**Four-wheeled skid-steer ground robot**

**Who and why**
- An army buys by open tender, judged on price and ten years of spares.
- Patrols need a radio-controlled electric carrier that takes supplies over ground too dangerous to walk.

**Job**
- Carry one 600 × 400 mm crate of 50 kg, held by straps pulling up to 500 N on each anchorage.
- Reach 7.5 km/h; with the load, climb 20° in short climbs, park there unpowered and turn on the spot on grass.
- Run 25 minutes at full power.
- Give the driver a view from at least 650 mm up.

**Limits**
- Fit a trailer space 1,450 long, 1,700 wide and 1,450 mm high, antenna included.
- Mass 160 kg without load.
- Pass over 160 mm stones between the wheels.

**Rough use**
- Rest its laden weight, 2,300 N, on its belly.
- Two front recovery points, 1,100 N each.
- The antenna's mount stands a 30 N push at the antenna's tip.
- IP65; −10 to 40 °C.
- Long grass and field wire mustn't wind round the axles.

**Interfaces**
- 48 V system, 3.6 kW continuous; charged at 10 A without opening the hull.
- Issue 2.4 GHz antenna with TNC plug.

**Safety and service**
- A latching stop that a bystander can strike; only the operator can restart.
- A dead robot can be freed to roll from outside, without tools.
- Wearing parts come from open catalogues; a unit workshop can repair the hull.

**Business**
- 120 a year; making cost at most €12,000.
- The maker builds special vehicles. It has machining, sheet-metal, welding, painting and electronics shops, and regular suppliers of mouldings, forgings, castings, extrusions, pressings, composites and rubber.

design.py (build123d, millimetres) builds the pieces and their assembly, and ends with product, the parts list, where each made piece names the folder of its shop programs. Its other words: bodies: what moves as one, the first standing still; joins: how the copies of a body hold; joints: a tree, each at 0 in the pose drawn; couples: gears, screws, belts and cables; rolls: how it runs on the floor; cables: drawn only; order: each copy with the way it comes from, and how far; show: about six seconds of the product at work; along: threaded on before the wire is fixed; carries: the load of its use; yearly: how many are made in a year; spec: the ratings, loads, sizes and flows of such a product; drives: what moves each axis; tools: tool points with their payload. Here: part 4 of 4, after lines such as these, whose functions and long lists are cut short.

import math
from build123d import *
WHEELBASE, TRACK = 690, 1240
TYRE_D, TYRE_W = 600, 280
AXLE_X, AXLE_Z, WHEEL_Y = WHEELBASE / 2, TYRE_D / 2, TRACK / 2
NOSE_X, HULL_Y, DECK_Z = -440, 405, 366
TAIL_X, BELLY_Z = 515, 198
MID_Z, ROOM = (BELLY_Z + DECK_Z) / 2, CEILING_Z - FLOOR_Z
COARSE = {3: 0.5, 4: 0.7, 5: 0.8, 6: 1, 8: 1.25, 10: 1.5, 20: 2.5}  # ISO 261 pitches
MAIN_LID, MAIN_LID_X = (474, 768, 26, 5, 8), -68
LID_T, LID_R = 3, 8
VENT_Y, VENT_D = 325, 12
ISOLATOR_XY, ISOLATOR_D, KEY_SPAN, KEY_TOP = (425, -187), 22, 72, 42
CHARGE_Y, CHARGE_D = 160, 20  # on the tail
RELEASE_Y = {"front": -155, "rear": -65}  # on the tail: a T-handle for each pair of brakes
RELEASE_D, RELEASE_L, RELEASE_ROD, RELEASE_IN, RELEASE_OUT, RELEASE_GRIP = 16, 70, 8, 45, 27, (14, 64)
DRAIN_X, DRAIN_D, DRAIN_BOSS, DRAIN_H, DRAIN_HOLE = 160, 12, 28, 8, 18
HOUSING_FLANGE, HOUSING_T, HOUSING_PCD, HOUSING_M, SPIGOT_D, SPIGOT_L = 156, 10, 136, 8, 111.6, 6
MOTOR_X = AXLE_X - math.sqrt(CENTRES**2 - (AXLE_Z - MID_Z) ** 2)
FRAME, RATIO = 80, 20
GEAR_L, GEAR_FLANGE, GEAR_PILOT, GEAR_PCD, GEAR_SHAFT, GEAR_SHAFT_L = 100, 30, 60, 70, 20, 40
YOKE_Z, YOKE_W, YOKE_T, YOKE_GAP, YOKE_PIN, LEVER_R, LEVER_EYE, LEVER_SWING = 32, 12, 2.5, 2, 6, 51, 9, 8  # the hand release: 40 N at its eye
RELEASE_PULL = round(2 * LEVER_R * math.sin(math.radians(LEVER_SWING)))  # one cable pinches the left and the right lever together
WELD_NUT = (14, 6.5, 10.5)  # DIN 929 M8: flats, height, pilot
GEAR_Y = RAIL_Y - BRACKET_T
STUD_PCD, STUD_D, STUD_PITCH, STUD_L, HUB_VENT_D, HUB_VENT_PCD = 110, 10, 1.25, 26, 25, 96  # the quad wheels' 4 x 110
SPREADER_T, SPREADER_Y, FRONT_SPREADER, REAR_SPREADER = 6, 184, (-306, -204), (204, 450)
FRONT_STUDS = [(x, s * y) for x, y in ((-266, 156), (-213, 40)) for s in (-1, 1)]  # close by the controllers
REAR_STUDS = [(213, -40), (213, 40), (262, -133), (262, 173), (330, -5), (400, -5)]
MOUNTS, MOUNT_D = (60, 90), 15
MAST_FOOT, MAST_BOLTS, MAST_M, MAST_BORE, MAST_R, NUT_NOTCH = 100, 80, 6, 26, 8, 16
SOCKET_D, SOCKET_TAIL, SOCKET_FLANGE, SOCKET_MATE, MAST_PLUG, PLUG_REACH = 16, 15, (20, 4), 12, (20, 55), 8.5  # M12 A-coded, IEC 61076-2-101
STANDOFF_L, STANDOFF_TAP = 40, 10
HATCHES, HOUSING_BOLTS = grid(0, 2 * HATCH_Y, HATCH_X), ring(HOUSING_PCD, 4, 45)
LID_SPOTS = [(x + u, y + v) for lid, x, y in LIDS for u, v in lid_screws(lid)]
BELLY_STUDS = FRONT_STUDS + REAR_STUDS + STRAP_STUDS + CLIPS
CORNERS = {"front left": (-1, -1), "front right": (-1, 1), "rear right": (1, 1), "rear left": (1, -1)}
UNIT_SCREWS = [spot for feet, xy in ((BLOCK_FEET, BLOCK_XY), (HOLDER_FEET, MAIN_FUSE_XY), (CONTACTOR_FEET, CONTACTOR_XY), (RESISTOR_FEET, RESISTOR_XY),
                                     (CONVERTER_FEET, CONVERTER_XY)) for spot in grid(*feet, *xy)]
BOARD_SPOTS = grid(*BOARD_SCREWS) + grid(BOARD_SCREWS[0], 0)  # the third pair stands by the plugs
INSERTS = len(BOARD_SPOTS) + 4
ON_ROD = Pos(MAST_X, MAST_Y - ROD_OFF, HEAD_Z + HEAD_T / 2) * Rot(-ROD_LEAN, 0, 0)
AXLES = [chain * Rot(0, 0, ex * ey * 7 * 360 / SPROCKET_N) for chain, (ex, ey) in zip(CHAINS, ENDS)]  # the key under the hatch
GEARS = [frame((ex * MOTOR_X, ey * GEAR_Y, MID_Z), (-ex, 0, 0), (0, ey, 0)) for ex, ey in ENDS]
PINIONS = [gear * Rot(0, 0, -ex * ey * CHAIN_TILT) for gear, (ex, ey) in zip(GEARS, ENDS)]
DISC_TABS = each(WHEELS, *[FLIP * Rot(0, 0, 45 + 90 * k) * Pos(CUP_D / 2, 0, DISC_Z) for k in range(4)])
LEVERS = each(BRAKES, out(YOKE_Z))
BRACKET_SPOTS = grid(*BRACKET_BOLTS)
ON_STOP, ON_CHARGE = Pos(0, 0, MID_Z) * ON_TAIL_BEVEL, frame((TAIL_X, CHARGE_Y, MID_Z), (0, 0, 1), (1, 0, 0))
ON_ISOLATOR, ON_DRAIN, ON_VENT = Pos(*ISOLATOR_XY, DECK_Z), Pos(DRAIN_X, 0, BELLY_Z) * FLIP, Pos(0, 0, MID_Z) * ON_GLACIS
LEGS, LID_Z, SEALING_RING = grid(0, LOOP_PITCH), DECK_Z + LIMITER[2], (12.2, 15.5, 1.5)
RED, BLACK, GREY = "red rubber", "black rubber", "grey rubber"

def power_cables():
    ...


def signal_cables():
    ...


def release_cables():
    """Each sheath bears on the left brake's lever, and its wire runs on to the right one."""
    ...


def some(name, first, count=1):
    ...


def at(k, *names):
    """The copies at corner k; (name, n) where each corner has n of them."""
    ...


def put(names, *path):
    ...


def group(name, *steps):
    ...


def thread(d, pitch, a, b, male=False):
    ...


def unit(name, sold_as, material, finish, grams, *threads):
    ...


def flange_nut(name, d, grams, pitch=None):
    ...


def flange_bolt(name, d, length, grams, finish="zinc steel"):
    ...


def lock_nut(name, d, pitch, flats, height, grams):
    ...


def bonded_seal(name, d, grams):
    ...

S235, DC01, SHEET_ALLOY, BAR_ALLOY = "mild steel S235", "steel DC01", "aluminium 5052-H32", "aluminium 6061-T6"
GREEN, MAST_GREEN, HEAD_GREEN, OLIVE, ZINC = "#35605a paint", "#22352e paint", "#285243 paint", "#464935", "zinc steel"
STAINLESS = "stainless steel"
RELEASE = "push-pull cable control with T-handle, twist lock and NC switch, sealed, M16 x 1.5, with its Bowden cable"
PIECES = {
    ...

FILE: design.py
    **unit("Vent", "membrane vent plug M12 x 1.5, IP67", "pa6", "dark grey plastic", 3, thread(VENT_D, 1.5, 0, -7, True)),
    **unit("Release body", RELEASE, "stainless steel 304", STAINLESS, 90, thread(RELEASE_D, 1.5, 0, -RELEASE_L, True)), **unit("Release handle", RELEASE, "stainless steel and PA6", "yellow plastic", 40),
    **unit("Mast socket", "circular connector M12 A, 5 pins, panel, front mount, 60 V, 4 A, IP67", "brass, nickel plated", "nickel", 21,
           thread(SOCKET_D, 1.5, 0, -SOCKET_TAIL, True), thread(SOCKET_MATE, 1, SOCKET_FLANGE[1], SOCKET_FLANGE[1] - PLUG_REACH - 0.5)),
    **unit("Mast plug", "circular cable plug M12 A, 5 pins, straight, 60 V, 4 A, IP67", "pa66 and brass", "black plastic", 23, thread(SOCKET_MATE, 1, 0, PLUG_REACH, True)),
    **unit("Drain plug", "screw plug DIN908 M12x1.5, steel, hexagon socket 6", S235, ZINC, 13.4, thread(DRAIN_D, 1.5, 0, -12, True)),
    **unit("Drain ring", "flat sealing ring DIN 7603 12 x 15.5 x 1.5, copper, for M12", "copper, annealed", "copper", 1),
    **unit("Rubber mount", "rubber buffer mount 15 x 15 M4, short stud and tapped hole", "steel and rubber", BLACK, 7,
           thread(4, COARSE[4], 0, 1 - SPREADER_T, True), thread(4, COARSE[4], MOUNT_D, MOUNT_D - 6)),
    **unit("Standoff", "hexagon standoff M4 x 40, female-female, 7 across flats, brass", "brass", "brass", 12.8, thread(4, COARSE[4], 0, STANDOFF_TAP), thread(4, COARSE[4], STANDOFF_L, STANDOFF_L - STANDOFF_TAP)),
    **unit("Bracket weld nut", "hexagon weld nut DIN 929 M8", S235, GREEN, 6, thread(8, COARSE[8], -1, WELD_NUT[1])),
    **unit("Loop washer", "sealing washer M10, 30 x 2.5, stainless with bonded EPDM", "stainless steel 304", STAINLESS, 10),
    **bonded_seal("Bearing bolt seal", HOUSING_M, 0.6), **bonded_seal("Mast bolt seal", MAST_M, 0.4),  # ring and lip are drawn as one
    **flange_nut("Loop inner nut", 10, 13), **flange_nut("Wheel nut", STUD_D, 13, STUD_PITCH), **flange_nut("Stud nut", 6, 3.8),
    **flange_bolt("Bracket bolt", 8, 16, 16), **flange_bolt("Mast bolt", MAST_M, 20, 8, MAST_GREEN),
    **lock_nut("Vent nut", VENT_D, 1.5, 15, 2.8, 2.3), **lock_nut("Isolator nut", ISOLATOR_D, 1, 26, 2.5, 4.7), **lock_nut("Charge socket nut", CHARGE_D, 1.5, 24, 3, 4.5),
    **lock_nut("Release nut", RELEASE_D, 1.5, 20, 3, 3.6),
    # Screws without a serrated or nylon nut are set with threadlocker, which also seals the threads of loops and mast socket; it has no join here
    # The axle nuts are tightened to 100 N m at the sprocket and 150 at the hub, the wheel nuts to 45.
    "Lid screw": {"bought": "ISO7380 M6x12", "finish": GREEN},  # the sealing kind, with an O-ring in the underside of its head
    "Hood screw": {"bought": "ISO7380 M4x10", "finish": HEAD_GREEN},
    **{name: {"bought": size, "finish": ZINC} for name, size in {"Housing bolt": "ISO4762 M8x25", "Cup screw": "ISO7380 M5x8", "Axle nut": "ISO7040 M20"}.items()},
    **{name: {"bought": size, "finish": STAINLESS} for name, size in {
        "Loop nut": "ISO4032 M10", "Lid washer": "ISO7089 M6", "Rod set screw": "ISO4026 M4x5", "Camera screw": "ISO4762 M3x40", "Transmitter screw": "ISO4762 M3x12"}.items()},

    **{name: {"bought": size} for name, size in {
        "Belly stud": "STUD M6x15", "Lid clinch nut": "CLINCH M6", "Guard clinch nut": "CLINCH M5", "Disc clinch nut": "CLINCH M6",
        "Sprocket set screw": "ISO4026 M8x16", "Pinion set screw": "ISO4026 M6x6", "Jack screw": "ISO4017 M8x100", "Jack nut": "ISO7040 M8",
        "Gearbox screw": "ISO4762 M6x16", "Motor screw": "ISO4762 M5x20", "Brake screw": "ISO4762 M4x50", "Fan screw": "ISO7380 M4x20", "Guard screw": "ISO7380 M5x8",
        "Unit screw": "ISO4762 M4x8", "Mount screw": "ISO7380 M4x8", "Insert": "INSERT M3x4", "Board screw": "ISO4762 M3x6", "Box screw": "ISO4762 M3x8"}.items()},
}

GASKETS = ["Main gasket-1", "Rear gasket-1", "Tail gasket-1", *some("Hatch gasket", 1, len(HATCHES))]
BODIES = {"hull": ["Belly-1"], "isolator key": ["Isolator key-1"], "stop button": ["Stop button head-1"]}
JOINTS = [{"name": "isolator", "type": "hinge", "on": "hull", "moves": "isolator key", "at": [*ISOLATOR_XY, DECK_Z], "axis": [0, 0, 1], "range": [0, 90], "holds_by": ["Isolator key-1", "Isolator-1"]},
          # It latches when pushed and lets go with a twist; only the push is listed
          {"name": "stop", "type": "slide", "on": "hull", "moves": "stop button", "at": list(ON_STOP.position), "axis": [-1, 0, -1], "range": [0, 5], "holds_by": ["Stop button head-1", "Stop button body-1"]}]
for n, (end, y) in enumerate(RELEASE_Y.items(), 1):  # pulled with 60 N and locked by a twist; only the pull is listed
    BODIES[end + " release"] = [f"Release handle-{n}"]
    JOINTS.append({"name": end + " release", "type": "slide", "on": "hull", "moves": end + " release", "at": [TAIL_X, y, MID_Z], "axis": [1, 0, 0], "range": [0, RELEASE_PULL],
                   "holds_by": [f"Release handle-{n}", f"Release body-{n}"]})
COUPLES, DRIVES = [], []
# Hull and mast are MIG welded, the tabs TIG welded; tray and heat shields are spot welded; the weld nuts are projection welded.
JOINS = [*[[a, b, "weld"] for a, b in [("Deck-1", "Belly-1"), ("Battery tray-1", "Belly-1"), ("Drain boss-1", "Belly-1"), ("Skid plate-1", "Belly-1"), ("Stop guard-1", "Deck-1"),
                                       ("Mast pad-1", "Deck-1"), ("Mast pad-1", "Rail-1"), ("Mast pad-1", "Cross tube-1"),
                                       ("Camera pad-1", "Deck-1"), ("Camera post-1", "Camera foot-1"), ("Camera cap-1", "Camera post-1"),
                                       ("Mast post-1", "Mast foot-1"), ("Elbow-1", "Mast post-1"), ("Platform-1", "Mast post-1"), ("Clamp stay-1", "Mast post-1"),
                                       ("Rod clamp-1", "Platform-1"), ("Rod clamp-1", "Clamp stay-1")]],
         *[[a, b, "weld"] for s in (1, 2) for a, b in [(f"Side-{s}", "Belly-1"), (f"Side-{s}", "Deck-1"), (f"Rail-{s}", "Belly-1"), (f"Rail-{s}", "Deck-1"), (f"Jack lug-{s}", f"Rail-{s}")]],
         *[[a, b, "weld"] for a in ("Cross tube-1", "Cross bar-1") for b in ("Rail-1", "Rail-2", "Deck-1")],
         *[[stud, "Belly-1", "press"] for stud in some("Belly stud", 1, len(BELLY_STUDS))],
         *[[nut, "Deck-1", "press"] for nut in some("Lid clinch nut", 1, len(LID_SPOTS))],
         *[[f"Disc clinch nut-{n}", f"Disc tab-{n}", "press"] for n in range(1, len(DISC_TABS) + 1)],
         *[[insert, "Control box-1", "press"] for insert in some("Insert", 1, INSERTS)],  # knurled, and melted in with a hot iron
         *[[fuse, "Fuse block-1", "press"] for fuse in some("Drive fuse", 1, 4) + ["Converter fuse-1"]],  # their blades stick in sprung contacts
         *[[f"Battery cushion-{n}", "Battery tray-1", "glue"] for n in (1, 2)], *[[f"Battery cushion-{n + 2}", f"Battery strap-{n}", "glue"] for n in (1, 2)],
         *[[buffer, f"Battery strap-{n}", "glue"] for n in (1, 2) for buffer in at(n - 1, ("Lid buffer", 2))],
         *[[gasket, "Deck-1", "glue"] for gasket in GASKETS],  # self-adhesive: they stay on the deck, and keep the washers
         ["Head band-1", "Hood-1", "glue"], ["Rod cap-1", "Antenna rod-1", "glue"], ["Hose nipple-1", "Elbow-1", "glue"], ["Hose-1", "Hose nipple-1", "press"], ["Grommet-1", "Platform-1", "snap"]]
for k, (corner, (ex, ey)) in enumerate(CORNERS.items()):
    side, n = 1 + (ey > 0), k + 1
    BODIES[corner + " wheel"] = [*at(k, "Axle", "Sprocket", "Sprocket key", "Sprocket set screw", "Short spacer", "Long spacer", "Axle washer", "Axle nut", "Wheel bearing inner ring",
                                     "Chain bearing inner ring", "Mud cup", ("Cup screw", 4), "Hub spacer", "Hub key", "Hub", ("Wheel nut", 4), "Rim", "Tyre valve", "Tyre",
                                     ("Disc post", 4), ("Disc tab", 4), ("Disc clinch nut", 4), "Outer disc", "Inner disc", ("Disc screw", 8)), *at(k + 4, "Axle washer", "Axle nut")]
    BODIES[corner + " pinion"] = at(k, "Gearbox output", "Pinion", "Pinion key", "Pinion set screw")
    BODIES[corner + " rotor"] = at(k, "Motor rotor", "Gearbox input", "Brake rotor", "Brake key")
    BODIES[corner + " lever"] = at(k, "Brake lever")
    for part, where in (("wheel", (ex * AXLE_X, ey * WHEEL_Y, AXLE_Z)), ("pinion", (ex * MOTOR_X, ey * GEAR_Y, MID_Z)), ("rotor", (ex * MOTOR_X, ey * (GEAR_Y - GEAR_L), MID_Z))):
        JOINTS.append({"name": f"{corner} {part}", "type": "hinge", "on": "hull", "moves": f"{corner} {part}", "at": list(where), "axis": [0, -1, 0]})
    JOINTS.append({"name": corner + " lever", "type": "hinge", "on": "hull", "moves": corner + " lever", "at": list(LEVERS[k].position), "axis": [ey, 0, 0], "range": [0, LEVER_SWING]})
    COUPLES += [{"follows": corner + " pinion", "drive": corner + " wheel", "between": [f"Pinion-{n}", f"Sprocket-{n}"], "belt": f"Chain-{n}"},
                {"follows": corner + " rotor", "drive": corner + " pinion", "ratio": RATIO, "between": [f"Gearbox input-{n}", f"Gearbox output-{n}"], "unit": True},
                {"follows": corner + " lever", "drive": corner.split()[0] + " release", "ratio": LEVER_SWING / RELEASE_PULL, "cable": True}]
    # 2.4 N m x 40 x 85% at 3000 rpm; the controller limits the peak to 1.5 times that
    DRIVES.append({"joint": corner + " wheel", "by": [f"Motor stator-{n}", f"Motor rotor-{n}"], "rated": 80, "peak": 120, "speed": 450, "brake": True})
    JOINS += [*[[f"Bearing pad-{n}", plate, "weld"] for plate in (f"Side-{side}", "Belly-1", "Deck-1")], [f"Lashing lug-{n}", f"Side-{side}", "weld"],
              *[[nut, f"Rail-{side}", "weld"] for nut in at(k, ("Bracket weld nut", 4))],
              *[[tab, f"Mud cup-{n}", "weld"] for tab in at(k, ("Disc tab", 4))], [f"Heat shield-{n}", f"Battery strap-{side}", "weld"],
              *[[nut, f"Chain guard-{n}", "press"] for nut in at(k, ("Guard clinch nut", 2))],
              *[[inner, f"Axle-{n}", "press"] for inner in at(k, "Wheel bearing inner ring", "Chain bearing inner ring")],
              *[[part, f"Bearing housing-{n}", "press"] for part in at(k, "Wheel bearing outer ring", "Chain bearing outer ring", ("Shaft seal", 2))],
              *[[clip, f"Bearing housing-{n}", "snap"] for clip in at(k, ("Circlip", 2))],
              [f"Gearbox input-{n}", f"Motor rotor-{n}", "clamp"]]  # the gearbox's own slit collar and screw aren't drawn


def order():
    x, y, z = (lambda v: (v, 0, 0)), (lambda v: (0, v, 0)), (lambda v: (0, 0, v))
    along = lambda place, v: tuple(round(c, 2) for c in (place * Pos(*v)).position - place.position)
    corners, lift, tray_nuts = list(enumerate(CORNERS.items())), z(220), len(FRONT_STUDS + REAR_STUDS)

    # The welded hull
    steps = [put("Belly-1"), put(some("Belly stud", 1, len(BELLY_STUDS)), z(-30)), put("Battery tray-1", z(40)), put(["Drain boss-1", "Skid plate-1"], z(-30))]
    nuts = []
    for s, ey in ((1, -1), (2, 1)):
        here = [k for k, (_, end) in corners if end[1] == ey]
        both = lambda *names: [copy for k in here for copy in at(k, *names)]
        steps += [group(f"rail {s}", put(f"Rail-{s}"), put(f"Jack lug-{s}", y(-ey * 60))),
                  group(f"side {s}", put(f"Side-{s}"), put(both("Bearing pad"), y(-ey * 30)), put(both("Lashing lug"), y(ey * 30)))]
        nuts.append(put(both(("Bracket weld nut", 4)), y(ey * 40)))
    steps += [group("frame", put("@rail 1"), put(["Cross tube-1", "Cross bar-1"], z(60)), put("@rail 2", y(40)), *nuts), put("@frame", lift),
              group("deck", put("Deck-1"), put("Stop guard-1", along(ON_STOP, z(40))), put(some("Lid clinch nut", 1, len(LID_SPOTS)) + ["Mast pad-1", "Camera pad-1"], z(-160))),
              put("@deck", lift), put("@side 1", y(-40)), put("@side 2", y(40))]

    # Fittings in its walls
    steps += [put("Drain ring-1", z(-30)), put("Drain plug-1", z(-30))]
    for n in (1, 2):
        steps += [group(f"loop {n}", put(f"Tow loop-{n}"), put(at(n - 1, ("Loop nut", 2)), x(60)), put(at(n - 1, ("Loop washer", 2)), x(60))), put(f"@loop {n}", x(-60)),
                  put(f"Loop plate-{n}", x(280), lift), put(at(n - 1, ("Loop inner nut", 2)), x(280), lift)]
    steps += [put("Vent-1", along(ON_VENT, z(40))), put("Vent nut-1", along(ON_VENT, z(-16)), x(230), lift),
              put(["Stop button body-1", "Stop button head-1"], along(ON_STOP, z(60))), put("Stop button nut-1", along(ON_STOP, z(-20)), x(-130), lift),
              put("Stop button contacts-1", along(ON_STOP, z(-20)), x(-130), lift), put("Charge socket-1", x(60)), put("Charge socket nut-1", x(-130), lift)]

    # The two trays are built on the bench. Once they are in, every terminal, plug and screw on them lies under the main lid or the rear lid.
    steps += [group("front tray", put("Front spreader-1"), put(some("Motor controller", 1, 2) + some("Rubber mount", 1, 8), z(60)), put(some("Unit screw", 1, 8), z(60)),
                    put(some("Fan", 1, 2), z(60)), put(some("Fan screw", 1, 8), z(60))),
              group("control box", put("Control box-1"), put(some("Insert", 1, INSERTS), z(60))),
              group("rear tray", put("Rear spreader-1"),
                    put(some("Motor controller", 3, 2) + some("Rubber mount", 9, 12) + ["Fuse block-1", "Main fuse-1", "Contactor-1", "Precharge resistor-1", "Converter-1"], z(90)),
                    put(some("Unit screw", 9, 8 + len(UNIT_SCREWS)), z(90)), put(some("Drive fuse", 1, 4) + ["Converter fuse-1"], z(60)), put(some("Fan", 3, 2), z(60)), put(some("Fan screw", 9, 8), z(60)),
                    put("@control box", z(60)), put(some("Mount screw", 1, 4), z(60)), put("Control board-1", z(60)), put(some("Board screw", 1, len(BOARD_SPOTS)), z(60))),
              put("@rear tray", z(25), y(-40), x(-360), lift), put("@front tray", z(25), x(140), lift), put(some("Cable clip", 1, 4), lift),
              put(some("Stud nut", 1, tray_nuts) + some("Stud nut", tray_nuts + 5, 4), lift),
              # The isolator goes in with its two leads already on it
              put("Isolator-1", z(-16), x(-40), y(90), lift), put("Isolator nut-1", z(40)), {**put("Isolator key-1", z(40)), "turn": {"at": [*ISOLATOR_XY, DECK_Z], "axis": [0, 0, 1], "angle": 90}}]
    for n, at_y in enumerate(RELEASE_Y.values(), 1):
        steps += [put([f"Release body-{n}", f"Release handle-{n}"], x(100)), put(f"Release nut-{n}", x(-76), y(-100 - at_y), x(-40), lift)]

    # Each axle is built up in its housing on the bench, and goes into the hull from outside, sprocket first
    for k, (corner, (ex, ey)) in corners:
        outward, inward = y(ey * 200), y(-ey * 200)
        bearing = lambda name: at(k, name + " bearing outer ring", name + " bearing inner ring")
        clips, seals = at(k, ("Circlip", 2)), at(k, ("Shaft seal", 2))
        steps += [group(corner + " axle", put(at(k, "Bearing housing")), put(clips[0], outward), put(bearing("Wheel"), outward), put(clips[1], outward), put(seals[0], outward), put(seals[1], outward),
                        put(at(k, "Axle"), y(ey * 280)), put(at(k, "Long spacer"), y(-ey * 230)), put(bearing("Chain"), inward), put(at(k, "Short spacer"), inward),
                        put(at(k, "Sprocket key"), along(AXLES[k], x(120))), put(at(k, "Sprocket"), inward), put(at(k, "Axle washer"), inward), put(at(k, "Axle nut"), inward),
                        put(at(k, "Sprocket set screw"), along(AXLES[k], x(120)))),
                  put(at(k, "Housing gasket"), outward), put(f"@{corner} axle", outward), put(at(k, ("Bearing bolt seal", 4)), outward), put(at(k, ("Housing bolt", 4)), outward)]

    # Gearmotors, the rear ones first. Each chain is wound in by turning its axle, and closed on the sprocket under the hatch.
    for k, (corner, (ex, ey)) in corners[::-1]:
        outward, inward, slide = y(ey * 70), y(-ey * 70), [x(-130)] if ex > 0 else []
        steps += [group(corner + " gearmotor", put(at(k, "Motor bracket")), put(at(k, "Gearbox housing", "Gearbox output", "Gearbox input"), inward),
                        put(at(k, ("Gearbox screw", 4)), outward), put(at(k, "Pinion key"), along(PINIONS[k], x(120))), put(at(k, "Pinion"), outward),
                        put(at(k, "Pinion set screw"), along(PINIONS[k], x(120))), put(at(k, "Motor stator", "Motor rotor"), inward), put(at(k, ("Motor screw", 4)), y(-ey * 170)),
                        put(at(k, "Brake key"), x(-ex * 120)), put(at(k, "Brake body", "Brake rotor", "Brake lever"), inward), put(at(k, ("Brake screw", 3)), inward)),
                  put(f"@{corner} gearmotor", y(-ey * 45), *slide, lift), {"put": at(k, "Chain"), "in_place": "opened"},
                  put(at(k, "Jack screw"), x(-ex * 105), y(-ey * 60), lift), put(at(k, "Jack nut"), x(ex * 22), y(-ey * 30), x(-ex * 60), lift)]
        for bolt, spot in zip(at(k, ("Bracket bolt", 4)), BRACKET_SPOTS):
            seat = (GEARS[k] * Pos(*spot)).position
            steps.append(put(bolt, y(-ey * (GEAR_Y - 8)), x(-30 * ex * (abs(seat.X) < MOTOR_X)), lift))
        steps += [group(corner + " guard", put(at(k, "Chain guard")), put(at(k, ("Guard clinch nut", 2)), outward)),
                  put(f"@{corner} guard", *([x(-170)] if ex > 0 else []), y(ey * 18), lift), put(at(k, ("Guard screw", 2)), y(-ey * 130), z(-14), x(-ex * 130), lift)]

    # Mast
    rod = lambda v: along(ON_ROD, v)
    steps += [group("aerial", put("Rod cap-1"), put("Antenna jack-1", rod(z(40))), put("Antenna rod-1", rod(z(-40))), put("Antenna-1", rod(z(40)))),
              group("mast", put("Mast foot-1"), put("Mast post-1", z(40)), put("Elbow-1", y(-40)), put("Clamp stay-1", y(-40)), put("Platform-1", z(40)), put("Rod clamp-1", rod(z(120))),
                    {"put": ["Elbow liner-1"], "in_place": "threaded"}, put("Grommet-1", z(40)), put("Hose nipple-1", z(20), y(-60)), put("Hose-1", z(10), y(-80)),
                    put("@aerial", rod(z(140))), put(some("Rod set screw", 1, 2), x(160)),
                    put("Video transmitter-1", z(60)), put(some("Transmitter screw", 1, 2) + some("Standoff", 1, 2), z(60)), put(some("Hood screw", 1, 2), z(-30), y(90)),
                    put("Hood-1", z(2), x(-280)), put(some("Hood screw", 3, 2), z(60)), {"put": ["Head band-1"], "in_place": "wound"}),
              put("Mast socket-1", z(60)), put("Mast gasket-1", z(60)), put("Mast plug-1", z(60)), put("@mast", z(80)),
              put(some("Mast bolt seal", 1, 4), z(60)), put(some("Mast bolt", 1, 4), z(60)),
              group("camera post", put("Camera foot-1"), put("Camera post-1", z(40)), put("Camera cap-1", z(40)), put("Camera-1", x(-40)), put(some("Camera screw", 1, 2), x(60))),
              put("Mast socket-2", z(60)), put("Camera gasket-1", z(60)), put("Mast plug-2", z(60)), put("@camera post", z(80)),
              put(some("Mast bolt seal", 5, 4), z(60)), put(some("Mast bolt", 5, 4), z(60))]

    # Battery; the harness is plugged in, and only then are the control box and the lids shut
    steps += [put(some("Battery cushion", 1, 2), lift), put("Battery-1", lift)]
    for n, ey in ((1, -1), (2, 1)):
        shields = [put(at(k, "Heat shield"), x(end[0] * 60)) for k, (_, end) in corners if end[1] == ey]
        steps += [group(f"strap {n}", put(f"Battery strap-{n}"), *shields, put(f"Battery cushion-{n + 2}", z(-160)), put(at(n - 1, ("Lid buffer", 2)), z(40))), put(f"@strap {n}", lift)]
    steps += [put(some("Stud nut", tray_nuts + 1, 4), lift), put("Box lid-1", lift), put(some("Box screw", 1, 4), lift),
              put(GASKETS, z(60)), put(some("Lid washer", 1, len(LID_SPOTS)), z(60)),
              put("Main lid-1", z(360), x(-700)), put("Rear lid-1", z(12), y(620)), put("Tail hatch-1", z(12), y(-220)), put(some("Hatch", 1, len(HATCHES)), z(60)),
              put(some("Lid screw", 1, len(LID_SPOTS)), z(60))]

    # Hubs and wheels
    for k, (corner, (ex, ey)) in corners:
        outward, inward, tabs = y(ey * 320), y(-ey * 320), at(k, ("Disc tab", 4))
        for i, tab in enumerate(tabs, 4 * k):
            steps.append(group(tab, put(tab), put(f"Disc clinch nut-{i + 1}", along(DISC_TABS[i], z(-80)))))
        steps += [group(corner + " cup", put(at(k, "Mud cup")), put(["@" + tab for tab in tabs], outward), put(at(k, "Inner disc"), inward), put(at(2 * k + 1, ("Disc screw", 4)), inward)),
                  put(at(k, "Hub spacer"), outward), put(f"@{corner} cup", outward), put(at(k, ("Cup screw", 4)), outward), put(at(k, "Hub key"), along(AXLES[k], x(120))),
                  put(at(k, "Hub"), outward), put(at(k + 4, "Axle washer"), outward), put(at(k + 4, "Axle nut"), outward),
                  put(at(k, "Rim", "Tyre", "Tyre valve"), outward), put(at(k, ("Wheel nut", 4)), outward), put(at(k, ("Disc post", 4)), outward),
                  put(at(k, "Outer disc"), outward), put(at(2 * k, ("Disc screw", 4)), outward)]
    return steps


product = {
    "name": "Four-wheeled skid-steer ground robot",
    "yearly": 120,
    "pieces": PIECES,
    "bodies": BODIES,
    "joins": JOINS,
    "joints": JOINTS,
    "couples": COUPLES,
    "drives": DRIVES,
    "tools": [{"on": "Main lid-1", "at": [MAIN_LID_X, 0, LID_Z + LID_T], "payload_kg": 50}],
    "carries": [{"on": ["Main lid-1"], "newtons": 500}],
    "rolls": {"along": [-1, 0, 0], "wheels": [[corner + " wheel", f"Tyre-{k + 1}"] for k, corner in enumerate(CORNERS)]},
    # 48 V, 75 A rated and 110 A peak of the pack's 200 A: battery, 150 A fuse, isolator, contactor (100 ohm precharge across it), fuse block; 25 mm2.
    # 48 V, 28 A peak a drive: a 40 A fuse and two 6 mm2 leads to each controller; three phase leads and a Hall and thermistor cable on to its motor.
    # 24 V, 4.5 A: converter, fed through a 5 A fuse from ahead of the contactor, to the control board's supply plug; a sense lead brings the pack's voltage.
    # 24 V stop loop: board, the button's first contact, relay K1, then the contactor coil (0.13 A), the controllers' enable and the four brakes (0.83 A each, switched by Q1).
    # K1 holds itself through the button's second contact and the switches of the two release handles. Once it has dropped, only a reset by the operator closes it again.
    # 24 V, 0.4 A: two fan plugs, each to a right fan and on to the left one.
    # 12 V, 0.7 A: the board's regulator to the mast's socket, and from there to the video transmitter and the camera, whose picture goes up by the fifth pin. 5 V, 0.1 A: the microcontroller.
    # Commands come down the mast cable from the transmitter's data link; pack voltage, currents, heat and the stop's state go back up. One coax climbs the antenna rod.
    # One seven-core cable to each controller: throttle, direction, speed, current, overheat, enable, ground.
    # On the control board only plugs of one pin-out are alike: brakes XH 2, contactor XH 4, drives XH 7, fans PH 2, mast XA 4, supply VH 2, stop loop VH 4, pack voltage Micro-Fit.
    # Charging: tail socket to the pack's own fused port, 10 A.
    # Heat: at the full rating 1170 W stay inside, for the 32 minutes of a charge. The fans carry it from the motors to the hull's 2.1 m2 and 45 kJ/K: the hull then rises 35 K,
    # the motors 90 K (class F) and the shielded pack 22 K. On a hot day the windings' thermistors turn the current down.
    # Supply, charging, brake, fan, stop and signal cables have two to seven cores each, and are drawn as one sheath without their plugs
    "cables": power_cables() + signal_cables() + release_cables(),
    "order": order(),
    "show": [{"move": {"roll": 1200}, "seconds": 2.5}, {"move": {"roll": -400}, "seconds": 2.5}, {"move": {"roll": 0}, "seconds": 1},
             {"move": {"isolator": 90, "front release": RELEASE_PULL, "rear release": RELEASE_PULL}, "seconds": 0.7}],
    "spec": {"grams": 160000, "size": [WHEELBASE + TYRE_D, TRACK + TYRE_W, 1305], "volts": 48, "watts": 3600, "ip": 65,
             "loads": [*[{"on": f"Tow loop-{n}", "newtons": 1100, "way": [-1, 0, 0]} for n in (1, 2)], {"on": "Lashing lug-1", "newtons": 500, "way": [0, 0, 1]},
                       {"on": "Skid plate-1", "newtons": 2300, "way": [0, 0, 1]}]},
}
